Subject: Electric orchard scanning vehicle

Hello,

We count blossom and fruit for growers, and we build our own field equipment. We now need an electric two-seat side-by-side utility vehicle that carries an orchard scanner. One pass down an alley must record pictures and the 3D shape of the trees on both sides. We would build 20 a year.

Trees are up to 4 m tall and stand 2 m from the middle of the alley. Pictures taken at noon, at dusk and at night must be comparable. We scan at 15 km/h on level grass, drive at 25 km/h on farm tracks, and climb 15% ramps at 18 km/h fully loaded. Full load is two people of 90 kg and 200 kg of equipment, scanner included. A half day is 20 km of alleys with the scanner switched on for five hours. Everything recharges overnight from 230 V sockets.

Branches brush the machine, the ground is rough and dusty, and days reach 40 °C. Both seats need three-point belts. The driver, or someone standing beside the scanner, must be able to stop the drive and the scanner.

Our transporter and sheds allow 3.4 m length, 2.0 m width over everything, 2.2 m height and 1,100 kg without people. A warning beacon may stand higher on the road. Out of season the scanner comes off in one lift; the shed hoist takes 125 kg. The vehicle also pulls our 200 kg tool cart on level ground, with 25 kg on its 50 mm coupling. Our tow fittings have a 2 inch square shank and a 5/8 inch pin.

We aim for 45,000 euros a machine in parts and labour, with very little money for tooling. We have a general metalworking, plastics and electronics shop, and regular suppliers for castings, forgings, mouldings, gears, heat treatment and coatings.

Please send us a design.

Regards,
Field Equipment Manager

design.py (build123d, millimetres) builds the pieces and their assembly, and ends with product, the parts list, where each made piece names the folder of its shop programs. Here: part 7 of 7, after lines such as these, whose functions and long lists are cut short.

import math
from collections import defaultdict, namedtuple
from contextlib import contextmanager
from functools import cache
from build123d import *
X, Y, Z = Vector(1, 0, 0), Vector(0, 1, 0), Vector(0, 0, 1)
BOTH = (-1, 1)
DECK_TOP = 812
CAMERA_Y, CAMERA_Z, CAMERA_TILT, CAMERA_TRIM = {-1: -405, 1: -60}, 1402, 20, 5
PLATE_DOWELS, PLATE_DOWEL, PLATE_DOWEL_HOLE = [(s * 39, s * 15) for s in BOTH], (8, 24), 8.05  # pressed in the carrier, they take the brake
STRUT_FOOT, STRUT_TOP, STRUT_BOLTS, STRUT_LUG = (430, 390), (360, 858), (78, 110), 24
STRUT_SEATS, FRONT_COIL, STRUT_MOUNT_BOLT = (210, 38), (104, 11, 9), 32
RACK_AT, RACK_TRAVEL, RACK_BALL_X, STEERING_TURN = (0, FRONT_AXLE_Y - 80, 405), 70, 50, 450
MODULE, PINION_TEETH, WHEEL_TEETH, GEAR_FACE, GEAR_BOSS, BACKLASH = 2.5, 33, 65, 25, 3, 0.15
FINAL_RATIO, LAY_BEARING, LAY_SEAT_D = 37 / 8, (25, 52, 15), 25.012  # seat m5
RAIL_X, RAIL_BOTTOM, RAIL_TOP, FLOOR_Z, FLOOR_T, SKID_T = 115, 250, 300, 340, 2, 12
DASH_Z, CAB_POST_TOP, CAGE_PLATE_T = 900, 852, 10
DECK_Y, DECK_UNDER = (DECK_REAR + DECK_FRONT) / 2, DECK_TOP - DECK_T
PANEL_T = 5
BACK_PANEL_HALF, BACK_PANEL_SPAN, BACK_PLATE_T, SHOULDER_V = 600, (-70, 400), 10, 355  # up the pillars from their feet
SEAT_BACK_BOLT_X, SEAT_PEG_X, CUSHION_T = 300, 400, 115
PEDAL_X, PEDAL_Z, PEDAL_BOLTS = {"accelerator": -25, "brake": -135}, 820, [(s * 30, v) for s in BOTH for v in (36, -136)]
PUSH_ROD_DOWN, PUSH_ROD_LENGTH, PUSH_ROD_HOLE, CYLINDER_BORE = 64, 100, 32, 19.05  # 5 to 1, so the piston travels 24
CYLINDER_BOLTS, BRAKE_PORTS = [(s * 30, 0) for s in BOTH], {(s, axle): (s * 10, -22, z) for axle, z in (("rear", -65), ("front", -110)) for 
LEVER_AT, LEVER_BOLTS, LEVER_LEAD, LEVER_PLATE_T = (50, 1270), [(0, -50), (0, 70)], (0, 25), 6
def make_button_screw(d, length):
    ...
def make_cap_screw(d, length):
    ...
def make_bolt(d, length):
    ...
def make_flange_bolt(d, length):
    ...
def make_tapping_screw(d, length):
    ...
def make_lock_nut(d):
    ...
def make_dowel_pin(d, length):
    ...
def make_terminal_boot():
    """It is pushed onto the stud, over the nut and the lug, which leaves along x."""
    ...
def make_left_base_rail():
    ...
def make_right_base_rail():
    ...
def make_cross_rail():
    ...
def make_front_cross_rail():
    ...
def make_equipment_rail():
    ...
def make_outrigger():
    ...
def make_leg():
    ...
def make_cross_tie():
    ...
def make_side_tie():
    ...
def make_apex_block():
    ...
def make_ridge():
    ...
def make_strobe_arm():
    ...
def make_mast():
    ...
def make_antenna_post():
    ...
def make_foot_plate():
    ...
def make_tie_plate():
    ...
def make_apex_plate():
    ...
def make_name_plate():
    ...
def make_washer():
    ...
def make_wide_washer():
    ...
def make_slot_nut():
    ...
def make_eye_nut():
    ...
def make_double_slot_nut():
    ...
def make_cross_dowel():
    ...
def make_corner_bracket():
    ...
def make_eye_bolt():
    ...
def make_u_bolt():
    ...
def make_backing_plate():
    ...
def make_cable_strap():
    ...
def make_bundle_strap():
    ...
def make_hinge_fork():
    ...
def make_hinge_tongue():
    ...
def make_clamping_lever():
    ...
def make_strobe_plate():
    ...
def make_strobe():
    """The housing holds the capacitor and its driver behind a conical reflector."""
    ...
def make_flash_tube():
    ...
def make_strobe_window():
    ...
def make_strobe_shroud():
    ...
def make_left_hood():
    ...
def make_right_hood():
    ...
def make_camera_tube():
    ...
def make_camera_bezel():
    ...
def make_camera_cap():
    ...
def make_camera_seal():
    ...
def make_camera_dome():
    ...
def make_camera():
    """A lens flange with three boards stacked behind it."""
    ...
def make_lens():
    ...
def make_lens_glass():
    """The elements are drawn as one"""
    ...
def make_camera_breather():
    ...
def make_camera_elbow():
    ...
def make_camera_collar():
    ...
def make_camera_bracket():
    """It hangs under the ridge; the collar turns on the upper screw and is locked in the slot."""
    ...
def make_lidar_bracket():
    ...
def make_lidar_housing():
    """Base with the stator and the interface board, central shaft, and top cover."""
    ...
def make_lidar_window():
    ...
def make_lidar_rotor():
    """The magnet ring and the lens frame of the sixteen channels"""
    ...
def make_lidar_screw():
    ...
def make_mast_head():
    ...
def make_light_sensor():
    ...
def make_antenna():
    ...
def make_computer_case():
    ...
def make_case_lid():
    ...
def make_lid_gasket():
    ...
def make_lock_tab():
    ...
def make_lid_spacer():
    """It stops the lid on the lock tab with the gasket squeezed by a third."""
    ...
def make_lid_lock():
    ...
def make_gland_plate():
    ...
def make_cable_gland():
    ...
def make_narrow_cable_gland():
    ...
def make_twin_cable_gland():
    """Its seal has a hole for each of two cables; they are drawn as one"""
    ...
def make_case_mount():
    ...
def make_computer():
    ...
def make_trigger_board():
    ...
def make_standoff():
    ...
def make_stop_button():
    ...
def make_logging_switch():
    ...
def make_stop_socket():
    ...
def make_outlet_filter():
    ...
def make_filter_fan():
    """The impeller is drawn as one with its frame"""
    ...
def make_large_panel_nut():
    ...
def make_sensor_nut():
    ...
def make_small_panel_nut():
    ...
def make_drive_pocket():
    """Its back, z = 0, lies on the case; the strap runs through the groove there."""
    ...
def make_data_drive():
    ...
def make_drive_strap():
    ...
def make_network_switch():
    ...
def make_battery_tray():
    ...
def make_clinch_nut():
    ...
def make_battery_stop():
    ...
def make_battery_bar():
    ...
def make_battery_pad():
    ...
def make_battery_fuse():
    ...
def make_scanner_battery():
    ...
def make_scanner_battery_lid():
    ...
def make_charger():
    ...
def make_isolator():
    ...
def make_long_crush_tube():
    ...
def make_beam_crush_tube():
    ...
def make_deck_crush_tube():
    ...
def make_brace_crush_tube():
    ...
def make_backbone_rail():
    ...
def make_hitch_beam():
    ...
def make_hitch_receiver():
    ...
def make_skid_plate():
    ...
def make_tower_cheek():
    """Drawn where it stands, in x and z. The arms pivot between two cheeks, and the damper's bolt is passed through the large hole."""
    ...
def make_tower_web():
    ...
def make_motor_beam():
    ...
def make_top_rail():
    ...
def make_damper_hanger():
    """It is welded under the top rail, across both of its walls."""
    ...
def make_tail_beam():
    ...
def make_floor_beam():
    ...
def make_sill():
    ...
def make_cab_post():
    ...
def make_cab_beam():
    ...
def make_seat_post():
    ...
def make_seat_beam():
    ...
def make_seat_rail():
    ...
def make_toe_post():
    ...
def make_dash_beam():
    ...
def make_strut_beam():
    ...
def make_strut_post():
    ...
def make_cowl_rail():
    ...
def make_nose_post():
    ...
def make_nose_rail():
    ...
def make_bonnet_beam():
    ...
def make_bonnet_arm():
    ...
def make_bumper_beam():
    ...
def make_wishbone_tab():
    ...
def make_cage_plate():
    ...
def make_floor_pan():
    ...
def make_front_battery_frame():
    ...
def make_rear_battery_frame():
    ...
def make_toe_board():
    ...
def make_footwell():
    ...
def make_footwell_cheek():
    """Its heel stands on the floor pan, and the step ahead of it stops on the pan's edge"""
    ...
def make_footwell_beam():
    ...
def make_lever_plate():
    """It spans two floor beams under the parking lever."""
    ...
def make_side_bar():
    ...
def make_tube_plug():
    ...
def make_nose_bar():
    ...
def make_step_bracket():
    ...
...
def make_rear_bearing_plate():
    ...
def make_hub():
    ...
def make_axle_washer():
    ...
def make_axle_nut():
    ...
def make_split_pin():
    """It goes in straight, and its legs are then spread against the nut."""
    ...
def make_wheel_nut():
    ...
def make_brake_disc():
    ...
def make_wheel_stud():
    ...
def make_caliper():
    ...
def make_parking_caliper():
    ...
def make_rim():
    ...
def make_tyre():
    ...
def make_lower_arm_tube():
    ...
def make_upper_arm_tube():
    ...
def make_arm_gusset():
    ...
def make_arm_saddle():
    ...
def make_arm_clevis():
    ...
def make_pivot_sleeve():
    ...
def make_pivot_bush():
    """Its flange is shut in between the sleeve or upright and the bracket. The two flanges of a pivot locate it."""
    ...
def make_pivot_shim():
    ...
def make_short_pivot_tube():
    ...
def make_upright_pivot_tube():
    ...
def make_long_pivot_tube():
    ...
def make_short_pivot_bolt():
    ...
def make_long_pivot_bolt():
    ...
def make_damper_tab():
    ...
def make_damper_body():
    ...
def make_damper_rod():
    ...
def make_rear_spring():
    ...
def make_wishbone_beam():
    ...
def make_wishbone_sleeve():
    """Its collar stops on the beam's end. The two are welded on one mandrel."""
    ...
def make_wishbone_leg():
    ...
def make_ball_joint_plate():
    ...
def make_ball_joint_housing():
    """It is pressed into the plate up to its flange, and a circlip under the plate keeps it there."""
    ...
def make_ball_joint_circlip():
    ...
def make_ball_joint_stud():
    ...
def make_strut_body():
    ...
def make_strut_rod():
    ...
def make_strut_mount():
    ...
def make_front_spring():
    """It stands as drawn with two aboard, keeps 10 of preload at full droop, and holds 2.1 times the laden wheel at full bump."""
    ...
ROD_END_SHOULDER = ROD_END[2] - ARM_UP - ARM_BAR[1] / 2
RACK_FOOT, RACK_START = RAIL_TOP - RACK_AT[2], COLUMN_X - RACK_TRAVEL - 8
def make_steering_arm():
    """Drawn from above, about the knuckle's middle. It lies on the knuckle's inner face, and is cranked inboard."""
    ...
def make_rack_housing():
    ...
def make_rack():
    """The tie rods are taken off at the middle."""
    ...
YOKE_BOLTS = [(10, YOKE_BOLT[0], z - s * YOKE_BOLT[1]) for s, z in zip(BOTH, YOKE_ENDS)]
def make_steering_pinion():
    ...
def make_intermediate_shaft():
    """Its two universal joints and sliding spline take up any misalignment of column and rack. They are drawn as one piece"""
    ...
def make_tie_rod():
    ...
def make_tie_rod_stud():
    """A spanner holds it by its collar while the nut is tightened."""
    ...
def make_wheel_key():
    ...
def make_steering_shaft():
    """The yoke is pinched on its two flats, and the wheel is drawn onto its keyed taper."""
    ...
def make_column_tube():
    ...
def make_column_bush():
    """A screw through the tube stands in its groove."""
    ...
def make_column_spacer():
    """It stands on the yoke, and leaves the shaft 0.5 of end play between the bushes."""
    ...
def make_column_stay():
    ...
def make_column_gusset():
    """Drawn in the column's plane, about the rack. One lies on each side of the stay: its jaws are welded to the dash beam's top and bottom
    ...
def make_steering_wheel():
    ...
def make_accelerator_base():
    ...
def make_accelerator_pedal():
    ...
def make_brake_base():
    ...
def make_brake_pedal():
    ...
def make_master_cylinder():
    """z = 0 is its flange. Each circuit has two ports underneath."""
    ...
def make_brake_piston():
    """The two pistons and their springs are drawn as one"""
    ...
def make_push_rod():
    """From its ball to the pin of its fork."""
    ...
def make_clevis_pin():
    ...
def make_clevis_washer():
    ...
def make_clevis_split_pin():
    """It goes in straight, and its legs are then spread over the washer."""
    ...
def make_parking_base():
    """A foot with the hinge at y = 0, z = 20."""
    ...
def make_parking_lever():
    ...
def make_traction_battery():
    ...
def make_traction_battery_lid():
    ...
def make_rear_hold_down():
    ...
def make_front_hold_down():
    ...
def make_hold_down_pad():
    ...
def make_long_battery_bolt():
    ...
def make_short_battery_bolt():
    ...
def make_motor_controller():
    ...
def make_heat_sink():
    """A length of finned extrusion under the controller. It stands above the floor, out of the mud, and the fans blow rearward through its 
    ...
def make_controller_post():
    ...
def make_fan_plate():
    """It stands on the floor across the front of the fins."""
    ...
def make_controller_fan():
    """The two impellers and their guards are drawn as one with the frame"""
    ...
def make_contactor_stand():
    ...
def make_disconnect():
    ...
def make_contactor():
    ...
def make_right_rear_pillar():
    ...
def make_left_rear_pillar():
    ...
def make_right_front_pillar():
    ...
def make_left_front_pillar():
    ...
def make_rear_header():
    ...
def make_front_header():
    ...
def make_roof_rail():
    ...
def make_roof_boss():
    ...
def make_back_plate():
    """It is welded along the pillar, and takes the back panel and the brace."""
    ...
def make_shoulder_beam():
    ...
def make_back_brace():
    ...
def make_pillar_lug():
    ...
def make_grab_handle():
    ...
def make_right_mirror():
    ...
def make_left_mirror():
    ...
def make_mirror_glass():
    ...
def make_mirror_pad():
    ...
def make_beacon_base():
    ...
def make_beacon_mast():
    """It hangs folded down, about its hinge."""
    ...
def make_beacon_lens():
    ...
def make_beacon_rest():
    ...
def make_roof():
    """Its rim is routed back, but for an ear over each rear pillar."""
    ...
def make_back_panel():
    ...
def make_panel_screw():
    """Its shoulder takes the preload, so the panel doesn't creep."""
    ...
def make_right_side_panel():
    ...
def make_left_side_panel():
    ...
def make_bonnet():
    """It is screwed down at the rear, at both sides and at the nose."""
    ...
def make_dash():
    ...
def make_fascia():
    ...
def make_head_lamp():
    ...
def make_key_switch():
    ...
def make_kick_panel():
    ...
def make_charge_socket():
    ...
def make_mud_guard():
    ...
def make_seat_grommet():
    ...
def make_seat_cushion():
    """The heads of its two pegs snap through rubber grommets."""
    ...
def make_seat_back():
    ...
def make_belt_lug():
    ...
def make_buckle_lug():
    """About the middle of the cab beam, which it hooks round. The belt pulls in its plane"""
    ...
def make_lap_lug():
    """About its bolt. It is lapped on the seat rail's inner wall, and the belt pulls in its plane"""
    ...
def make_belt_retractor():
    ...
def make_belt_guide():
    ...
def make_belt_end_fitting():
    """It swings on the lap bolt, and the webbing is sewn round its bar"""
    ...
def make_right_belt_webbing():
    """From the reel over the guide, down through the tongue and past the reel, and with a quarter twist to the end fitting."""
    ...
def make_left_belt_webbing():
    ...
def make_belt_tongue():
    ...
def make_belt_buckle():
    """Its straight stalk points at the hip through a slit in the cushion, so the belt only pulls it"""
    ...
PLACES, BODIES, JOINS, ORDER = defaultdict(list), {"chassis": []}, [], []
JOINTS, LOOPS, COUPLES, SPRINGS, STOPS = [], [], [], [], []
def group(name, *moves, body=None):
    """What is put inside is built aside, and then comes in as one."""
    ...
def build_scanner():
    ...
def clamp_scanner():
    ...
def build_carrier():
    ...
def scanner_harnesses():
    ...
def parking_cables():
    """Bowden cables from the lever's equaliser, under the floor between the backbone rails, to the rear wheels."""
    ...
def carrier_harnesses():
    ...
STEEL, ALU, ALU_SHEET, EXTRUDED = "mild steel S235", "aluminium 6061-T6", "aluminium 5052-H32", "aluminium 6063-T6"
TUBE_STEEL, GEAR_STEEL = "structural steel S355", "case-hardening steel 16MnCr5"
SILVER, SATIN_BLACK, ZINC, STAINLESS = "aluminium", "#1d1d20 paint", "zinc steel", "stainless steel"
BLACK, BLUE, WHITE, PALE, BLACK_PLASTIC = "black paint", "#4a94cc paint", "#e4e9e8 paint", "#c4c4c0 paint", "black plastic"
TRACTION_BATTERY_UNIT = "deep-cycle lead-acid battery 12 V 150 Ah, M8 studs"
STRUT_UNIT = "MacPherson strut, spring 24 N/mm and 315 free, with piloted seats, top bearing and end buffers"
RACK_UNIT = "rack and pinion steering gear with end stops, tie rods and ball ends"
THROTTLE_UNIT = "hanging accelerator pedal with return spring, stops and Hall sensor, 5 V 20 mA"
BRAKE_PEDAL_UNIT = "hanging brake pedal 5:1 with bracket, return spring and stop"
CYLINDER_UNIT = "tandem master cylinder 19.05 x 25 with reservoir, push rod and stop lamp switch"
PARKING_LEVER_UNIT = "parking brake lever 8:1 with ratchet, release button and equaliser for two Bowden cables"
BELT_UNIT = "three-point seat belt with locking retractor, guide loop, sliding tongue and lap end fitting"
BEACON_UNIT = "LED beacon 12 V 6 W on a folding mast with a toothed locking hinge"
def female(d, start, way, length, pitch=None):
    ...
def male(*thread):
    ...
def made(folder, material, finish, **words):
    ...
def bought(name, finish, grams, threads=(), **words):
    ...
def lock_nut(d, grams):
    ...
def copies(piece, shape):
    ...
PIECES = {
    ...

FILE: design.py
    "Strut body": bought(STRUT_UNIT, BLACK, 2100, material=STEEL),
    "Strut rod": bought(STRUT_UNIT, "chrome", 800, material="steel C45"),
    "Strut mount": bought(STRUT_UNIT, BLACK, 300, [female(8, (s * STRUT_MOUNT_BOLT, 0, DASH_Z - 20 - STRUT_TOP[1]), -Z, 12) for s in BOTH], material=STEEL),
    "Front spring": bought(STRUT_UNIT, BLACK, 1900, material="spring steel"),
    "Steering arm": made("steering_arm", TUBE_STEEL, ZINC),
    "Rack housing": bought(RACK_UNIT, "#8f9092 paint", 2300, [female(10, (s * RAIL_X, 0, RACK_FOOT), Z, 25) for s in BOTH], material=ALU),
    "Rack": bought(RACK_UNIT, "steel", 1600, material="steel C45"),
    "Steering pinion": bought(RACK_UNIT, "steel", 150, material="steel C45"),
    "Tie rod": bought(RACK_UNIT, BLACK, 450, material="steel C45"),
    "Tie rod stud": bought(RACK_UNIT, "steel", 60, [male(10, (0, 0, ROD_END_SHOULDER + 18), Z, 16)], material="alloy steel 42CrMo4"),
    "Intermediate shaft": bought("intermediate steering shaft with two universal joints, a sliding spline and two pinch yokes, DIN 5480 20 x 18 and 3/4 inch DD", BLACK, 1250, [female(8, (-1, y, z), -X, x - 1) for x, y, z in YOKE_BOLTS], material="steel C45"),
    "Steering shaft": made("steering_shaft", "steel C45", ZINC),
    "Wheel key": bought("parallel key DIN 6885 A 4 x 4 x 20", "steel", 2, material="steel C45"),
    "Column tube": made("column_tube", TUBE_STEEL, BLACK),
    "Column bush": made("column_bush", "acetal (POM)", BLACK_PLASTIC),
    "Column spacer": made("column_spacer", STEEL, ZINC),
    "Column stay": made("column_stay", TUBE_STEEL, BLACK),
    "Column gusset": made("column_gusset", TUBE_STEEL, BLACK),
    "Steering wheel": bought("steering wheel 355 mm, three spokes, steel hub with a keyed 1:10 taper", BLACK_PLASTIC, 1300),
    "Accelerator base": bought(THROTTLE_UNIT, BLACK_PLASTIC, 600, [female(8, p, Z, 10) for p in PEDAL_BOLTS], material=ALU),
    "Accelerator pedal": bought(THROTTLE_UNIT, BLACK_PLASTIC, 350, material=ALU),
    "Brake base": bought(BRAKE_PEDAL_UNIT, BLACK, 1500, [female(8, p, Z, 10) for p in PEDAL_BOLTS + [(x, -PUSH_ROD_DOWN) for x, _ in CYLINDER_BOLTS]], material=STEEL),
    "Brake pedal": bought(BRAKE_PEDAL_UNIT, BLACK, 900, material=STEEL),
    "Master cylinder": bought(CYLINDER_UNIT, SILVER, 550, material=ALU),
    "Brake piston": bought(CYLINDER_UNIT, SILVER, 60, material=ALU),
    "Push rod": bought(CYLINDER_UNIT, ZINC, 80, material=STEEL),
    "Clevis pin": bought("clevis pin with head, ISO 2341 B 8 x 28", ZINC, 14, material="steel C45"),
    "Clevis washer": bought("washer for an 8 mm clevis pin, ISO 8738", ZINC, 2, material=STEEL),
    "Clevis split pin": bought("split pin ISO 1234 2 x 16", ZINC, 0.5, material=STEEL, set=True),
    "Parking base": bought(PARKING_LEVER_UNIT, BLACK, 800, [female(8, p, Z, 8) for p in LEVER_BOLTS], material=STEEL),
    "Parking lever": bought(PARKING_LEVER_UNIT, BLACK, 750, material=STEEL),
    "Traction battery": bought(TRACTION_BATTERY_UNIT, "#421519 plastic", 35500),
    "Traction battery lid": bought(TRACTION_BATTERY_UNIT, BLACK_PLASTIC, 1500),
    "Rear hold down": made("rear_hold_down", STEEL, BLACK),
    "Front hold down": made("front_hold_down", STEEL, BLACK),
    "Hold down pad": made("hold_down_pad", "rubber", "black rubber"),
    "Long battery bolt": bought("battery hold-down bolt M8 x 320 with captive washer", ZINC, 140, [male(8, (0, 0, -278), -Z, 40)]),
    "Short battery bolt": bought("battery hold-down bolt M6 x 240", ZINC, 56, [male(6, (0, 0, -200), -Z, 40)]),
    "Motor controller": bought("induction motor controller 48 V 650 A peak, battery current limited to 540 A for 10 s and 350 A after that, with fused 12 V lamp and fan outputs", SILVER, 4600),
    "Heat sink": made("heat_sink", EXTRUDED, SILVER),
    "Controller post": made("controller_post", STEEL, BLACK),
    "Fan plate": made("fan_plate", STEEL, BLACK),
    "Controller fan": bought("twin fan 2 x 60 mm, IP68, 12 V 8 W, 110 m3/h, with guards and leads", BLACK_PLASTIC, 190),
    "Contactor stand": made("contactor_stand", STEEL, BLACK),
    "Contactor": bought("main contactor 48 V 400 A, coil 48 V 0.3 A with terminals for a stop loop in series, and battery-side taps for the charger (30 A fuse) and the key (5 A fuse)", BLACK_PLASTIC, 900),
    "Disconnect": bought("two-pole battery disconnect switch 60 V 300 A with a covered 200 A slow fuse for each string", "#b3202a plastic", 650),
    "Terminal boot": bought("insulating boot for an M8 stud and its lug", "black rubber", 7, material="rubber EPDM"),
    "Right rear pillar": made("right_rear_pillar", TUBE_STEEL, BLACK),
    "Left rear pillar": made("left_rear_pillar", TUBE_STEEL, BLACK),
    "Right front pillar": made("right_front_pillar", TUBE_STEEL, BLACK),
    "Left front pillar": made("left_front_pillar", TUBE_STEEL, BLACK),
    "Rear header": made("rear_header", TUBE_STEEL, BLACK),
    "Front header": made("front_header", TUBE_STEEL, BLACK),
    "Roof rail": made("roof_rail", TUBE_STEEL, BLACK),
    "Roof boss": made("roof_boss", STEEL, BLACK),
    "Back plate": made("back_plate", STEEL, BLACK),
    "Shoulder beam": made("shoulder_beam", TUBE_STEEL, BLACK),
    "Back brace": made("back_brace", STEEL, BLACK),
    "Pillar lug": made("pillar_lug", TUBE_STEEL, BLACK),
    "Grab handle": made("grab_handle", STEEL, BLACK),
    "Right mirror": bought("side mirror", BLACK_PLASTIC, 420),
    "Left mirror": bought("side mirror", BLACK_PLASTIC, 420),
    "Mirror glass": bought("side mirror", "chrome", 110, material="glass"),
    "Mirror pad": bought("side mirror", "black foam", 3, material="foam"),
    "Beacon base": bought(BEACON_UNIT, BLACK_PLASTIC, 350, material="PA6-GF30"),
    "Beacon mast": bought(BEACON_UNIT, BLACK_PLASTIC, 650, material="PA6-GF30"),
    "Beacon lens": bought(BEACON_UNIT, "#c9ced2 plastic", 200, material="PC"),
    "Beacon rest": bought("rubber buffer block for a folding beacon mast", "black rubber", 80, material="rubber EPDM"),
    "Roof": made("roof", "ASA", "#2c2f35 plastic"),
    "Back panel": made("back_panel", "ASA", "#17181b plastic"),
    "Panel screw": bought("button-head shoulder screw M8 x 10, shoulder 11 x 5", STAINLESS, 12, [male(8, (0, 0, -PANEL_T), -Z, 10)], material="stainless steel 304"),
    "Right side panel": made("right_side_panel", "ASA", "#3b4038 plastic"),
    "Left side panel": made("left_side_panel", "ASA", "#3b4038 plastic"),
    "Bonnet": made("bonnet", "ASA", "#3b4038 plastic"),
    "Dash": made("dash", "ASA", "#17181b plastic"),
    "Fascia": made("fascia", "ASA", "#17181b plastic"),
    "Head lamp": bought("LED head lamp 12 V 20 W, hollow stud M22 x 1", "#d9dde0 plastic", 380, [male(22, (0, 0, 0), -Z, 14, 1)]),
    "Key switch": bought("key switch with forward, reverse and lamp positions, 48 V 5 A", "chrome", 90, [male(22, (0, 0, 0), -Z, 14, 1)]),
    "Kick panel": made("kick_panel", "PP", BLACK_PLASTIC),
    "Charge socket": bought("keyed charging socket 48 V 25 A with cap and leads, barrel M22 x 1", BLACK_PLASTIC, 70, [male(22, (0, 0, 0), -Z, 14, 1)]),
    "Mud guard": made("mud_guard", "PP", BLACK_PLASTIC),
    "Seat cushion": bought("bench seat cushion on a moulded base with two snap pegs and two buckle slits", "#1c1c1e plastic", 7000, material="PP"),
    "Seat grommet": bought("seat mounting grommet, 14 mm in a 24 mm hole", "black rubber", 4, material="rubber EPDM"),
    "Seat back": bought("bench seat back on a moulded shell", "#1c1c1e plastic", 5500, [female(8, (s * SEAT_BACK_BOLT_X, SHOULDER_V, 0), -Z, 20) for s in BOTH], material="PP"),
    "Belt lug": made("belt_lug", TUBE_STEEL, BLACK),
    "Buckle lug": made("buckle_lug", TUBE_STEEL, BLACK),
    "Lap lug": made("lap_lug", TUBE_STEEL, BLACK),
    "Belt retractor": bought(BELT_UNIT, BLACK_PLASTIC, 520, material=STEEL),
    "Belt guide": bought(BELT_UNIT, BLACK, 80, material=STEEL),
    "Right belt webbing": bought(BELT_UNIT, "black fabric", 170, material="fabric"),

    "Left belt webbing": bought(BELT_UNIT, "black fabric", 170, material="fabric"),
    "Belt tongue": bought(BELT_UNIT, "chrome", 80, material=STEEL),
    "Belt end fitting": bought(BELT_UNIT, BLACK, 80, material=STEEL),
    "Belt buckle": bought("seat belt buckle on a straight steel stalk", BLACK_PLASTIC, 320, material=STEEL),
    "Bolt M6x25": {"bought": "ISO4017 M6x25", "finish": ZINC},
    "Bolt M6x30": {"bought": "ISO4017 M6x30", "finish": ZINC},
    "Bolt M8x16": {"bought": "ISO4017 M8x16", "finish": ZINC},
    "Bolt M8x25": {"bought": "ISO4017 M8x25", "finish": ZINC},
    "Bolt M8x40": {"bought": "ISO4017 M8x40", "finish": ZINC},
    "Bolt M8x50": {"bought": "ISO4017 M8x50", "finish": ZINC},
    "Bolt M8x55": {"bought": "ISO4017 M8x55", "finish": ZINC},
    "Bolt M10x20": {"bought": "ISO4017 M10x20", "finish": ZINC},
    "Bolt M10x30": {"bought": "ISO4017 M10x30", "finish": ZINC},
    "Bolt M10x35": {"bought": "ISO4017 M10x35", "finish": ZINC},
    "Bolt M10x50": {"bought": "ISO4017 M10x50", "finish": ZINC},
    "Bolt M10x60": {"bought": "ISO4017 M10x60", "finish": ZINC},
    "Bolt M10x70": {"bought": "ISO4017 M10x70", "finish": ZINC},
    "Flange bolt M10x80": bought("hexagon flange bolt M10 x 80 to DIN 6921, class 10.9", ZINC, 62, [male(10, (0, 0, -54), -Z, 26)]),
    "Button screw M3x6": {"bought": "ISO7380 M3x6", "finish": STAINLESS},
    "Button screw M3x8": {"bought": "ISO7380 M3x8", "finish": STAINLESS},
    "Button screw M4x10": {"bought": "ISO7380 M4x10", "finish": STAINLESS},
    "Button screw M4x12": {"bought": "ISO7380 M4x12", "finish": STAINLESS},
    "Button screw M4x30": {"bought": "ISO7380 M4x30", "finish": STAINLESS},
    "Button screw M6x8": {"bought": "ISO7380 M6x8", "finish": STAINLESS},
    "Button screw M6x14": {"bought": "ISO7380 M6x14", "finish": STAINLESS},
    "Button screw M6x16": {"bought": "ISO7380 M6x16", "finish": STAINLESS},
    "Button screw M6x20": {"bought": "ISO7380 M6x20", "finish": STAINLESS},
    "Button screw M8x30": {"bought": "ISO7380 M8x30", "finish": STAINLESS},
    "Cap screw M3x16": {"bought": "ISO4762 M3x16", "finish": STAINLESS},
    "Cap screw M5x25": {"bought": "ISO4762 M5x25", "finish": STAINLESS},
    "Cap screw M6x35": {"bought": "ISO4762 M6x35", "finish": STAINLESS},
    "Cap screw M6x60": {"bought": "ISO4762 M6x60", "finish": STAINLESS},
    "Cap screw M6x65": {"bought": "ISO4762 M6x65", "finish": STAINLESS},
    "Cap screw M8x25": {"bought": "ISO4762 M8x25", "finish": STAINLESS},
    "Dowel pin 4x10": {"bought": "ISO2338 4x10", "finish": STAINLESS},
    "Dowel pin 5x20": {"bought": "ISO2338 5x20", "finish": STAINLESS},
    "Dowel pin 8x24": {"bought": "ISO2338 8x24", "finish": STAINLESS},
    "Lock nut M6": lock_nut(6, 3),
    "Lock nut M8": lock_nut(8, 6),
    "Lock nut M10": lock_nut(10, 12),
    "Lock nut M20": lock_nut(20, 70),
    "Tapping screw 2.9x9.5": {"bought": "TAPPING 2.9x9.5", "finish": ZINC},
    "Tapping screw 4.8x16": {"bought": "TAPPING 4.8x16", "finish": ZINC},
}

if __name__ == "__main__":
    build_carrier()
    with group("scanner", Z * 40, Y * -900):
        build_scanner()
    clamp_scanner()

    assembly = Compound(children=[
        *copies("Left base rail", make_left_base_rail()),  # Left base rail
        *copies("Right base rail", make_right_base_rail()),  # Right base rail
        *copies("Cross rail", make_cross_rail()),  # Cross rail
        *copies("Front cross rail", make_front_cross_rail()),  # Front cross rail
        *copies("Equipment rail", make_equipment_rail()),  # Equipment rail
        *copies("Outrigger", make_outrigger()),  # Outrigger
        *copies("Leg", make_leg()),  # Leg
        *copies("Cross tie", make_cross_tie()),  # Cross tie
        *copies("Side tie", make_side_tie()),  # Side tie
        *copies("Apex block", make_apex_block()),  # Apex block
        *copies("Ridge", make_ridge()),  # Ridge
        *copies("Strobe arm", make_strobe_arm()),  # Strobe arm
        *copies("Mast", make_mast()),  # Mast
        *copies("Antenna post", make_antenna_post()),  # Antenna post
        *copies("Foot plate", make_foot_plate()),  # Foot plate
        *copies("Tie plate", make_tie_plate()),  # Tie plate
        *copies("Apex plate", make_apex_plate()),  # Apex plate
        *copies("Name plate", make_name_plate()),  # Name plate
        *copies("Washer", make_washer()),  # Washer
        *copies("Wide washer", make_wide_washer()),  # Wide washer
        *copies("Slot nut", make_slot_nut()),  # Slot nut
        *copies("Eye nut", make_eye_nut()),  # Eye nut
        *copies("Double slot nut", make_double_slot_nut()),  # Double slot nut
        *copies("Cross dowel", make_cross_dowel()),  # Cross dowel
        *copies("Corner bracket", make_corner_bracket()),  # Corner bracket
        *copies("Eye bolt", make_eye_bolt()),  # Eye bolt
        *copies("U bolt", make_u_bolt()),  # U bolt
        *copies("Backing plate", make_backing_plate()),  # Backing plate
        *copies("Cable strap", make_cable_strap()),  # Cable strap
        *copies("Bundle strap", make_bundle_strap()),  # Bundle strap
        *copies("Hinge fork", make_hinge_fork()),  # Hinge fork
        *copies("Hinge tongue", make_hinge_tongue()),  # Hinge tongue
        *copies("Clamping lever", make_clamping_lever()),  # Clamping lever
        *copies("Strobe plate", make_strobe_plate()),  # Strobe plate
        *copies("Strobe", make_strobe()),  # Strobe
        *copies("Flash tube", make_flash_tube()),  # Flash tube
        *copies("Strobe window", make_strobe_window()),  # Strobe window
        *copies("Strobe shroud", make_strobe_shroud()),  # Strobe shroud
        *copies("Left hood", make_left_hood()),  # Left hood
        *copies("Right hood", make_right_hood()),  # Right hood
        *copies("Camera tube", make_camera_tube()),  # Camera tube
        *copies("Camera bezel", make_camera_bezel()),  # Camera bezel
        *copies("Camera cap", make_camera_cap()),  # Camera cap
        *copies("Camera seal", make_camera_seal()),  # Camera seal
        *copies("Camera dome", make_camera_dome()),  # Camera dome
        *copies("Camera", make_camera()),  # Camera
        *copies("Lens", make_lens()),  # Lens
        *copies("Lens glass", make_lens_glass()),  # Lens glass
        *copies("Camera breather", make_camera_breather()),  # Camera breather
        *copies("Camera elbow", make_camera_elbow()),  # Camera elbow
        *copies("Camera collar", make_camera_collar()),  # Camera collar
        *copies("Camera bracket", make_camera_bracket()),  # Camera bracket
        *copies("Lidar bracket", make_lidar_bracket()),  # Lidar bracket
        *copies("Lidar housing", make_lidar_housing()),  # Lidar housing
        *copies("Lidar window", make_lidar_window()),  # Lidar window
        *copies("Lidar rotor", make_lidar_rotor()),  # Lidar rotor
        *copies("Lidar screw", make_lidar_screw()),  # Lidar screw
        *copies("Mast head", make_mast_head()),  # Mast head
        *copies("Light sensor", make_light_sensor()),  # Light sensor
        *copies("Antenna", make_antenna()),  # Antenna
        *copies("Computer case", make_computer_case()),  # Computer case
        *copies("Case lid", make_case_lid()),  # Case lid
        *copies("Lid gasket", make_lid_gasket()),  # Lid gasket
        *copies("Lock tab", make_lock_tab()),  # Lock tab
        *copies("Lid spacer", make_lid_spacer()),  # Lid spacer
        *copies("Lid lock", make_lid_lock()),  # Lid lock
        *copies("Gland plate", make_gland_plate()),  # Gland plate
        *copies("Cable gland", make_cable_gland()),  # Cable gland
        *copies("Narrow cable gland", make_narrow_cable_gland()),  # Narrow cable gland
        *copies("Twin cable gland", make_twin_cable_gland()),  # Twin cable gland
        *copies("Case mount", make_case_mount()),  # Case mount
        *copies("Computer", make_computer()),  # Computer
        *copies("Trigger board", make_trigger_board()),  # Trigger board
        *copies("Standoff", make_standoff()),  # Standoff
        *copies("Stop button", make_stop_button()),  # Stop button
        *copies("Logging switch", make_logging_switch()),  # Logging switch
        *copies("Stop socket", make_stop_socket()),  # Stop socket
        *copies("Filter fan", make_filter_fan()),  # Filter fan
        *copies("Outlet filter", make_outlet_filter()),  # Outlet filter
        *copies("Large panel nut", make_large_panel_nut()),  # Large panel nut
        *copies("Sensor nut", make_sensor_nut()),  # Sensor nut
        *copies("Small panel nut", make_small_panel_nut()),  # Small panel nut
        *copies("Drive pocket", make_drive_pocket()),  # Drive pocket
        *copies("Data drive", make_data_drive()),  # Data drive
        *copies("Drive strap", make_drive_strap()),  # Drive strap
        *copies("Network switch", make_network_switch()),  # Network switch
        *copies("Battery tray", make_battery_tray()),  # Battery tray
        *copies("Clinch nut", make_clinch_nut()),  # Clinch nut
        *copies("Battery stop", make_battery_stop()),  # Battery stop
        *copies("Battery bar", make_battery_bar()),  # Battery bar
        *copies("Battery pad", make_battery_pad()),  # Battery pad
        *copies("Battery fuse", make_battery_fuse()),  # Battery fuse
        *copies("Scanner battery", make_scanner_battery()),  # Scanner battery
        *copies("Scanner battery lid", make_scanner_battery_lid()),  # Scanner battery lid
        *copies("Charger", make_charger()),  # Charger
        *copies("Isolator", make_isolator()),  # Isolator
        *copies("Long crush tube", make_long_crush_tube()),  # Long crush tube
        *copies("Beam crush tube", make_beam_crush_tube()),  # Beam crush tube
        *copies("Deck crush tube", make_deck_crush_tube()),  # Deck crush tube
        *copies("Brace crush tube", make_brace_crush_tube()),  # Brace crush tube
        *copies("Backbone rail", make_backbone_rail()),  # Backbone rail
        *copies("Hitch beam", make_hitch_beam()),  # Hitch beam
        *copies("Hitch receiver", make_hitch_receiver()),  # Hitch receiver
        *copies("Skid plate", make_skid_plate()),  # Skid plate
        *copies("Tower cheek", make_tower_cheek()),  # Tower cheek
        *copies("Tower web", make_tower_web()),  # Tower web
        *copies("Motor beam", make_motor_beam()),  # Motor beam
        *copies("Top rail", make_top_rail()),  # Top rail
        *copies("Damper hanger", make_damper_hanger()),  # Damper hanger
        *copies("Tail beam", make_tail_beam()),  # Tail beam
        *copies("Floor beam", make_floor_beam()),  # Floor beam
        *copies("Sill", make_sill()),  # Sill
        *copies("Cab post", make_cab_post()),  # Cab post
        *copies("Cab beam", make_cab_beam()),  # Cab beam
        *copies("Seat post", make_seat_post()),  # Seat post
        *copies("Seat beam", make_seat_beam()),  # Seat beam
        *copies("Seat rail", make_seat_rail()),  # Seat rail
        *copies("Toe post", make_toe_post()),  # Toe post
        *copies("Dash beam", make_dash_beam()),  # Dash beam
        *copies("Strut beam", make_strut_beam()),  # Strut beam
        *copies("Strut post", make_strut_post()),  # Strut post
        *copies("Cowl rail", make_cowl_rail()),  # Cowl rail
        *copies("Nose post", make_nose_post()),  # Nose post
        *copies("Nose rail", make_nose_rail()),  # Nose rail
        *copies("Bonnet beam", make_bonnet_beam()),  # Bonnet beam
        *copies("Bonnet arm", make_bonnet_arm()),  # Bonnet arm
        *copies("Bumper beam", make_bumper_beam()),  # Bumper beam
        *copies("Wishbone tab", make_wishbone_tab()),  # Wishbone tab
        *copies("Cage plate", make_cage_plate()),  # Cage plate
        *copies("Floor pan", make_floor_pan()),  # Floor pan
        *copies("Front battery frame", make_front_battery_frame()),  # Front battery frame
        *copies("Rear battery frame", make_rear_battery_frame()),  # Rear battery frame
        *copies("Toe board", make_toe_board()),  # Toe board
        *copies("Footwell", make_footwell()),  # Footwell
        *copies("Footwell cheek", make_footwell_cheek()),  # Footwell cheek
        *copies("Footwell beam", make_footwell_beam()),  # Footwell beam
        *copies("Lever plate", make_lever_plate()),  # Lever plate
        *copies("Side bar", make_side_bar()),  # Side bar
        *copies("Tube plug", make_tube_plug()),  # Tube plug
        *copies("Nose bar", make_nose_bar()),  # Nose bar
        *copies("Step bracket", make_step_bracket()),  # Step bracket
        *copies("Nose bar post", make_nose_bar_post()),  # Nose bar post
        *copies("Bonnet boss", make_bonnet_boss()),  # Bonnet boss
        *copies("Short bonnet boss", make_short_bonnet_boss()),  # Short bonnet boss
        *copies("Dash boss", make_dash_boss()),  # Dash boss
        *copies("Deck rim", make_deck_rim()),  # Deck rim
        *copies("Deck plate", make_deck_plate()),  # Deck plate
        *copies("Deck stop", make_deck_stop()),  # Deck stop
        *copies("Deck bearer", make_deck_bearer()),  # Deck bearer
        *copies("Deck boss", make_deck_boss()),  # Deck boss
        *copies("Tail lamp bracket", make_tail_lamp_bracket()),  # Tail lamp bracket
        *copies("Tail lamp", make_tail_lamp()),  # Tail lamp
        *copies("Ball mount", make_ball_mount()),  # Ball mount
        *copies("Hitch pin", make_hitch_pin()),  # Hitch pin
        *copies("Hitch clip", make_hitch_clip()),  # Hitch clip
        *copies("Tow ball", make_tow_ball()),  # Tow ball
        *copies("Pinion", make_pinion()),  # Pinion
        *copies("Gear wheel", make_gear_wheel()),  # Gear wheel
        *copies("Layshaft pinion", make_layshaft_pinion()),  # Layshaft pinion
        *copies("Layshaft wheel", make_layshaft_wheel()),  # Layshaft wheel
        *copies("Circlip", make_circlip()),  # Circlip
        *copies("Layshaft", make_layshaft()),  # Layshaft
        *copies("Gear spacer", make_gear_spacer()),  # Gear spacer
        *copies("Layshaft inner ring", make_layshaft_inner_ring()),  # Layshaft inner ring
        *copies("Layshaft outer ring", make_layshaft_outer_ring()),  # Layshaft outer ring
        *copies("Gearbox case", make_gearbox_case()),  # Gearbox case
        *copies("Gearbox cover", make_gearbox_cover()),  # Gearbox cover
        *copies("Oil plug", make_oil_plug()),  # Oil plug
        *copies("Gearbox breather", make_gearbox_breather()),  # Gearbox breather
        *copies("Motor stator", make_motor_stator()),  # Motor stator
        *copies("Motor rotor", make_motor_rotor()),  # Motor rotor
        *copies("Motor encoder", make_motor_encoder()),  # Motor encoder
        *copies("Final drive housing", make_final_drive_housing()),  # Final drive housing
        *copies("Final drive pinion", make_final_drive_pinion()),  # Final drive pinion
        *copies("Differential", make_differential()),  # Differential
        *copies("Motor bracket", make_motor_bracket()),  # Motor bracket
        *copies("Inner joint", make_inner_joint()),  # Inner joint
        *copies("Half shaft", make_half_shaft()),  # Half shaft
        *copies("Outer joint", make_outer_joint()),  # Outer joint
        *copies("Stub spindle", make_stub_spindle()),  # Stub spindle
        *copies("Rear upright", make_rear_upright()),  # Rear upright
        *copies("Knuckle", make_knuckle()),  # Knuckle
        *copies("Hub inner ring", make_hub_inner_ring()),  # Hub inner ring
        *copies("Hub outer ring", make_hub_outer_ring()),  # Hub outer ring
        *copies("Front bearing plate", make_front_bearing_plate()),  # Front bearing plate
        *copies("Rear bearing plate", make_rear_bearing_plate()),  # Rear bearing plate
        *copies("Hub", make_hub()),  # Hub
        *copies("Axle washer", make_axle_washer()),  # Axle washer
        *copies("Axle nut", make_axle_nut()),  # Axle nut
        *copies("Split pin", make_split_pin()),  # Split pin
        *copies("Brake disc", make_brake_disc()),  # Brake disc
        *copies("Wheel stud", make_wheel_stud()),  # Wheel stud
        *copies("Wheel nut", make_wheel_nut()),  # Wheel nut
        *copies("Caliper", make_caliper()),  # Caliper
        *copies("Parking caliper", make_parking_caliper()),  # Parking caliper
        *copies("Rim", make_rim()),  # Rim
        *copies("Tyre", make_tyre()),  # Tyre
        *copies("Lower arm tube", make_lower_arm_tube()),  # Lower arm tube
        *copies("Upper arm tube", make_upper_arm_tube()),  # Upper arm tube
        *copies("Arm clevis", make_arm_clevis()),  # Arm clevis
        *copies("Arm gusset", make_arm_gusset()),  # Arm gusset
        *copies("Arm saddle", make_arm_saddle()),  # Arm saddle
        *copies("Pivot sleeve", make_pivot_sleeve()),  # Pivot sleeve
        *copies("Pivot bush", make_pivot_bush()),  # Pivot bush
        *copies("Short pivot tube", make_short_pivot_tube()),  # Short pivot tube
        *copies("Upright pivot tube", make_upright_pivot_tube()),  # Upright pivot tube
        *copies("Long pivot tube", make_long_pivot_tube()),  # Long pivot tube
        *copies("Pivot shim", make_pivot_shim()),  # Pivot shim
        *copies("Short pivot bolt", make_short_pivot_bolt()),  # Short pivot bolt
        *copies("Long pivot bolt", make_long_pivot_bolt()),  # Long pivot bolt
        *copies("Damper tab", make_damper_tab()),  # Damper tab
        *copies("Damper body", make_damper_body()),  # Damper body
        *copies("Damper rod", make_damper_rod()),  # Damper rod
        *copies("Rear spring", make_rear_spring()),  # Rear spring
        *copies("Wishbone beam", make_wishbone_beam()),  # Wishbone beam
        *copies("Wishbone sleeve", make_wishbone_sleeve()),  # Wishbone sleeve
        *copies("Wishbone leg", make_wishbone_leg()),  # Wishbone leg
        *copies("Ball joint plate", make_ball_joint_plate()),  # Ball joint plate
        *copies("Ball joint housing", make_ball_joint_housing()),  # Ball joint housing
        *copies("Ball joint stud", make_ball_joint_stud()),  # Ball joint stud
        *copies("Ball joint circlip", make_ball_joint_circlip()),  # Ball joint circlip
        *copies("Strut body", make_strut_body()),  # Strut body
        *copies("Strut rod", make_strut_rod()),  # Strut rod
        *copies("Strut mount", make_strut_mount()),  # Strut mount
        *copies("Front spring", make_front_spring()),  # Front spring
        *copies("Steering arm", make_steering_arm()),  # Steering arm
        *copies("Rack housing", make_rack_housing()),  # Rack housing
        *copies("Rack", make_rack()),  # Rack
        *copies("Steering pinion", make_steering_pinion()),  # Steering pinion
        *copies("Tie rod", make_tie_rod()),  # Tie rod
        *copies("Tie rod stud", make_tie_rod_stud()),  # Tie rod stud
        *copies("Intermediate shaft", make_intermediate_shaft()),  # Intermediate shaft
        *copies("Steering shaft", make_steering_shaft()),  # Steering shaft
        *copies("Wheel key", make_wheel_key()),  # Wheel key
        *copies("Column tube", make_column_tube()),  # Column tube
        *copies("Column bush", make_column_bush()),  # Column bush
        *copies("Column spacer", make_column_spacer()),  # Column spacer
        *copies("Column stay", make_column_stay()),  # Column stay
        *copies("Column gusset", make_column_gusset()),  # Column gusset
        *copies("Steering wheel", make_steering_wheel()),  # Steering wheel
        *copies("Accelerator base", make_accelerator_base()),  # Accelerator base
        *copies("Accelerator pedal", make_accelerator_pedal()),  # Accelerator pedal
        *copies("Brake base", make_brake_base()),  # Brake base
        *copies("Brake pedal", make_brake_pedal()),  # Brake pedal
        *copies("Master cylinder", make_master_cylinder()),  # Master cylinder
        *copies("Brake piston", make_brake_piston()),  # Brake piston
        *copies("Push rod", make_push_rod()),  # Push rod
        *copies("Clevis pin", make_clevis_pin()),  # Clevis pin
        *copies("Clevis washer", make_clevis_washer()),  # Clevis washer
        *copies("Clevis split pin", make_clevis_split_pin()),  # Clevis split pin
        *copies("Parking base", make_parking_base()),  # Parking base
        *copies("Parking lever", make_parking_lever()),  # Parking lever
        *copies("Traction battery", make_traction_battery()),  # Traction battery
        *copies("Traction battery lid", make_traction_battery_lid()),  # Traction battery lid
        *copies("Rear hold down", make_rear_hold_down()),  # Rear hold down
        *copies("Front hold down", make_front_hold_down()),  # Front hold down
        *copies("Hold down pad", make_hold_down_pad()),  # Hold down pad
        *copies("Long battery bolt", make_long_battery_bolt()),  # Long battery bolt
        *copies("Short battery bolt", make_short_battery_bolt()),  # Short battery bolt
        *copies("Motor controller", make_motor_controller()),  # Motor controller
        *copies("Heat sink", make_heat_sink()),  # Heat sink
        *copies("Controller post", make_controller_post()),  # Controller post
        *copies("Fan plate", make_fan_plate()),  # Fan plate
        *copies("Controller fan", make_controller_fan()),  # Controller fan
        *copies("Contactor stand", make_contactor_stand()),  # Contactor stand
        *copies("Contactor", make_contactor()),  # Contactor
        *copies("Disconnect", make_disconnect()),  # Disconnect
        *copies("Terminal boot", make_terminal_boot()),  # Terminal boot
        *copies("Right rear pillar", make_right_rear_pillar()),  # Right rear pillar
        *copies("Left rear pillar", make_left_rear_pillar()),  # Left rear pillar
        *copies("Right front pillar", make_right_front_pillar()),  # Right front pillar
        *copies("Left front pillar", make_left_front_pillar()),  # Left front pillar
        *copies("Rear header", make_rear_header()),  # Rear header
        *copies("Front header", make_front_header()),  # Front header
        *copies("Roof rail", make_roof_rail()),  # Roof rail
        *copies("Roof boss", make_roof_boss()),  # Roof boss
        *copies("Back plate", make_back_plate()),  # Back plate
        *copies("Shoulder beam", make_shoulder_beam()),  # Shoulder beam
        *copies("Back brace", make_back_brace()),  # Back brace
        *copies("Pillar lug", make_pillar_lug()),  # Pillar lug
        *copies("Grab handle", make_grab_handle()),  # Grab handle
        *copies("Right mirror", make_right_mirror()),  # Right mirror
        *copies("Left mirror", make_left_mirror()),  # Left mirror
        *copies("Mirror glass", make_mirror_glass()),  # Mirror glass
        *copies("Mirror pad", make_mirror_pad()),  # Mirror pad
        *copies("Beacon base", make_beacon_base()),  # Beacon base
        *copies("Beacon mast", make_beacon_mast()),  # Beacon mast
        *copies("Beacon lens", make_beacon_lens()),  # Beacon lens
        *copies("Beacon rest", make_beacon_rest()),  # Beacon rest
        *copies("Roof", make_roof()),  # Roof
        *copies("Back panel", make_back_panel()),  # Back panel
        *copies("Panel screw", make_panel_screw()),  # Panel screw
        *copies("Right side panel", make_right_side_panel()),  # Right side panel
        *copies("Left side panel", make_left_side_panel()),  # Left side panel
        *copies("Bonnet", make_bonnet()),  # Bonnet
        *copies("Dash", make_dash()),  # Dash
        *copies("Fascia", make_fascia()),  # Fascia
        *copies("Head lamp", make_head_lamp()),  # Head lamp
        *copies("Key switch", make_key_switch()),  # Key switch
        *copies("Kick panel", make_kick_panel()),  # Kick panel
        *copies("Charge socket", make_charge_socket()),  # Charge socket
        *copies("Mud guard", make_mud_guard()),  # Mud guard
        *copies("Seat cushion", make_seat_cushion()),  # Seat cushion
        *copies("Seat grommet", make_seat_grommet()),  # Seat grommet
        *copies("Seat back", make_seat_back()),  # Seat back
        *copies("Belt lug", make_belt_lug()),  # Belt lug
        *copies("Buckle lug", make_buckle_lug()),  # Buckle lug
        *copies("Lap lug", make_lap_lug()),  # Lap lug
        *copies("Belt retractor", make_belt_retractor()),  # Belt retractor
        *copies("Belt guide", make_belt_guide()),  # Belt guide
        *copies("Right belt webbing", make_right_belt_webbing()),  # Right belt webbing
        *copies("Left belt webbing", make_left_belt_webbing()),  # Left belt webbing
        *copies("Belt tongue", make_belt_tongue()),  # Belt tongue
        *copies("Belt end fitting", make_belt_end_fitting()),  # Belt end fitting
        *copies("Belt buckle", make_belt_buckle()),  # Belt buckle
        *copies("Bolt M6x25", make_bolt(6, 25)),  # Bolt M6x25
        *copies("Bolt M6x30", make_bolt(6, 30)),  # Bolt M6x30
        *copies("Bolt M8x16", make_bolt(8, 16)),  # Bolt M8x16
        *copies("Bolt M8x25", make_bolt(8, 25)),  # Bolt M8x25
        *copies("Bolt M8x40", make_bolt(8, 40)),  # Bolt M8x40
        *copies("Bolt M8x50", make_bolt(8, 50)),  # Bolt M8x50
        *copies("Bolt M8x55", make_bolt(8, 55)),  # Bolt M8x55
        *copies("Bolt M10x20", make_bolt(10, 20)),  # Bolt M10x20
        *copies("Bolt M10x30", make_bolt(10, 30)),  # Bolt M10x30
        *copies("Bolt M10x35", make_bolt(10, 35)),  # Bolt M10x35
        *copies("Bolt M10x50", make_bolt(10, 50)),  # Bolt M10x50
        *copies("Bolt M10x60", make_bolt(10, 60)),  # Bolt M10x60
        *copies("Bolt M10x70", make_bolt(10, 70)),  # Bolt M10x70
        *copies("Flange bolt M10x80", make_flange_bolt(10, 80)),  # Flange bolt M10x80
        *copies("Button screw M3x6", make_button_screw(3, 6)),  # Button screw M3x6
        *copies("Button screw M3x8", make_button_screw(3, 8)),  # Button screw M3x8
        *copies("Button screw M4x10", make_button_screw(4, 10)),  # Button screw M4x10
        *copies("Button screw M4x12", make_button_screw(4, 12)),  # Button screw M4x12
        *copies("Button screw M4x30", make_button_screw(4, 30)),  # Button screw M4x30
        *copies("Button screw M6x8", make_button_screw(6, 8)),  # Button screw M6x8
        *copies("Button screw M6x14", make_button_screw(6, 14)),  # Button screw M6x14
        *copies("Button screw M6x16", make_button_screw(6, 16)),  # Button screw M6x16
        *copies("Button screw M6x20", make_button_screw(6, 20)),  # Button screw M6x20
        *copies("Button screw M8x30", make_button_screw(8, 30)),  # Button screw M8x30
        *copies("Cap screw M3x16", make_cap_screw(3, 16)),  # Cap screw M3x16
        *copies("Cap screw M5x25", make_cap_screw(5, 25)),  # Cap screw M5x25
        *copies("Cap screw M6x35", make_cap_screw(6, 35)),  # Cap screw M6x35
        *copies("Cap screw M6x60", make_cap_screw(6, 60)),  # Cap screw M6x60
        *copies("Cap screw M6x65", make_cap_screw(6, 65)),  # Cap screw M6x65
        *copies("Cap screw M8x25", make_cap_screw(8, 25)),  # Cap screw M8x25
        *copies("Dowel pin 4x10", make_dowel_pin(4, 10)),  # Dowel pin 4x10
        *copies("Dowel pin 5x20", make_dowel_pin(5, 20)),  # Dowel pin 5x20
        *copies("Dowel pin 8x24", make_dowel_pin(*PLATE_DOWEL)),  # Dowel pin 8x24
        *copies("Lock nut M6", make_lock_nut(6)),  # Lock nut M6
        *copies("Lock nut M8", make_lock_nut(8)),  # Lock nut M8
        *copies("Lock nut M10", make_lock_nut(10)),  # Lock nut M10
        *copies("Lock nut M20", make_lock_nut(20)),  # Lock nut M20
        *copies("Tapping screw 2.9x9.5", make_tapping_screw(2.9, 9.5)),  # Tapping screw 2.9x9.5
        *copies("Tapping screw 4.8x16", make_tapping_screw(4.8, 16)),  # Tapping screw 4.8x16
    ])

    GEARING = (WHEEL_TEETH / PINION_TEETH) ** 2 * FINAL_RATIO
    TILTS = {"lower left strobe tilt": 33, "lower right strobe tilt": -31, "upper left strobe tilt": -32, "upper right strobe tilt": -35, "left camera tilt": CAMERA_TRIM, "right camera tilt": CAMERA_TRIM}
    product = {
        "name": "Orchard scanner on an electric side-by-side",
        "yearly": 20,
        "pieces": PIECES,
        "bodies": BODIES,
        "joins": JOINS,
        "joints": JOINTS,
        "stops": STOPS,
        "loops": LOOPS,
        "couples": COUPLES,
        "springs": SPRINGS,

        "drives": [
            # 25 N m rated and 110 peak at the motor, 4800 rpm at most; the gearing passes 90%
            {"joint": "differential", "by": ["Motor stator-1", "Motor rotor-1"], "rated": round(25 * GEARING * 0.9), "peak": round(110 * GEARING * 0.9), "speed": round(4800 * 6 / GEARING)},
            {"joint": "lidar", "by": ["Lidar housing-1", "Lidar rotor-1"], "rated": 0.02, "peak": 0.05, "speed": 7200},
        ],
        "tools": [{"on": "Deck plate-1", "at": [0, DECK_Y, DECK_TOP], "payload_kg": 110}],
        "rolls": {"along": [0, 1, 0], "wheels": [["left rear wheel", "Tyre-1"], ["left front wheel", "Tyre-2"], ["right rear wheel", "Tyre-3"], ["right front wheel", "Tyre-4"]], "driven_by": "left rear wheel"},  # both rear wheels drive
        # Scanner rails
        #   24 V, 10 A: two 12 V 70 Ah batteries in series (Scanner battery link), 15 A fuse (Scanner fuse lead, Scanner battery leads), 12 A isolator and breaker, Scanner supply, board J1
        #   24 V, 8 A: the charger, on the battery side of the isolator (Charger leads)
        #   24 V, 3 A: the computer, fused 5 A (J2, Computer supply), and from it the filter fan (Fan lead)
        #   24 V, 4 x 1.5 A: the strobes, fused 3 A each behind relay K1 (J4 to J7; Lower left strobe, Lower right strobe, Sensor head), each with an isolated trigger pair
        #   5 V: the board's regulator, for its logic and the two light sensors (J9, Sensor head)
        #   48 V PoE, 0.2 A a port: the computer makes it from a 24 V feed behind K1, fused 3 A (J2), for the lidar with its motor and encoder, both cameras (Sensor head, the pigtails) and the switch (Network switch)
        # Scanner signals: camera triggers on J8 and the antenna's coax on the computer's receiver (Sensor head); its one-second pulse and serial line on J10 (Computer link);
        #   the logging switch on J11; from the seat, logging is started over the access point.
        # Carrier rails
        #   48 V, 110 A without end: two strings of four 12 V 150 Ah batteries (links, plus and minus, 35 mm2), the disconnect with a 200 A slow fuse for each, Contactor plus, contactor, Controller plus (70 mm2), motor controller.
        #   48 V, 20 A: from a wall charger through the socket in the kick panel, to the battery side of the contactor, fused 30 A there (Charging leads)
        #   48 V, 1 A: from the battery side of the contactor, fused 5 A (Drive signals), through the key switch (Loom) to the controller's logic, which then closes the contactor
        #   three phases, 105 A: controller to motor (Phase U, V, W); the motor's encoder and thermistor and the contactor's coil (Drive signals)
        #   12 V, 6 A: the controller's converter, for head lamps, tail and stop lamps and beacon (Loom), and its own fans (Controller fan lead)
        #   5 V, 20 mA: the accelerator's sensor and the brake switch (Loom). The key switch (Loom) drops the contactor, which cuts the drive.
        # Stop buttons: one on the dash and one on the case, in series in two loops (Loom, Stop button). Either drops the contactor, which cuts the traction motor, and K1 (J3), which cuts
        #   the lidar's motor and the strobes. With the scanner off the deck, a bridging cap on the loom's plug closes the contactor's loop.
        # The four brakes are hydraulic, in a front and a rear circuit (the four brake hoses). The parking lever pulls two calipers on the rear discs by Bowden cables.
        "harnesses": [*scanner_harnesses(), *carrier_harnesses()],
        "cables": parking_cables(),  # P-clips hold them under the floor beams
        "order": ORDER,
        "carries": [{"on": ["Seat cushion-1"], "newtons": 1800}, {"on": ["Deck plate-1"], "newtons": 1100}],  # two people; the 200 kg of the deck less the scanner
        "spec": {"grams": 880000},
        "show": [
            {"move": TILTS, "seconds": 0.7},
            {"move": {**dict.fromkeys(TILTS, 0), "lidar": 360, "accelerator": 10}, "seconds": 0.7},
            {"move": {"differential": 240, "lidar": 1440}, "light": True, "seconds": 1.4, "steady": True},
            {"move": {"differential": 360, "lidar": 1980, "left rear suspension": 12, "right front suspension": 11}, "seconds": 0.7, "steady": True},
            {"move": {"differential": 480, "lidar": 2520, "left rear suspension": 0, "right rear suspension": 12, "left front suspension": 11, "right front suspension": 0}, "seconds": 0.7, "steady": True},
            {"move": {"differential": 660, "lidar": 3330, "right rear suspension": 0, "left front suspension": 2, "steering": STEERING_TURN, "accelerator": 0}, "seconds": 1.05, "steady": True},
            {"move": {"differential": 720, "lidar": 3960, "left front suspension": 0, "steering": 0, "brake": 16, "parking": -22}, "seconds": 0.85},
        ],
    }
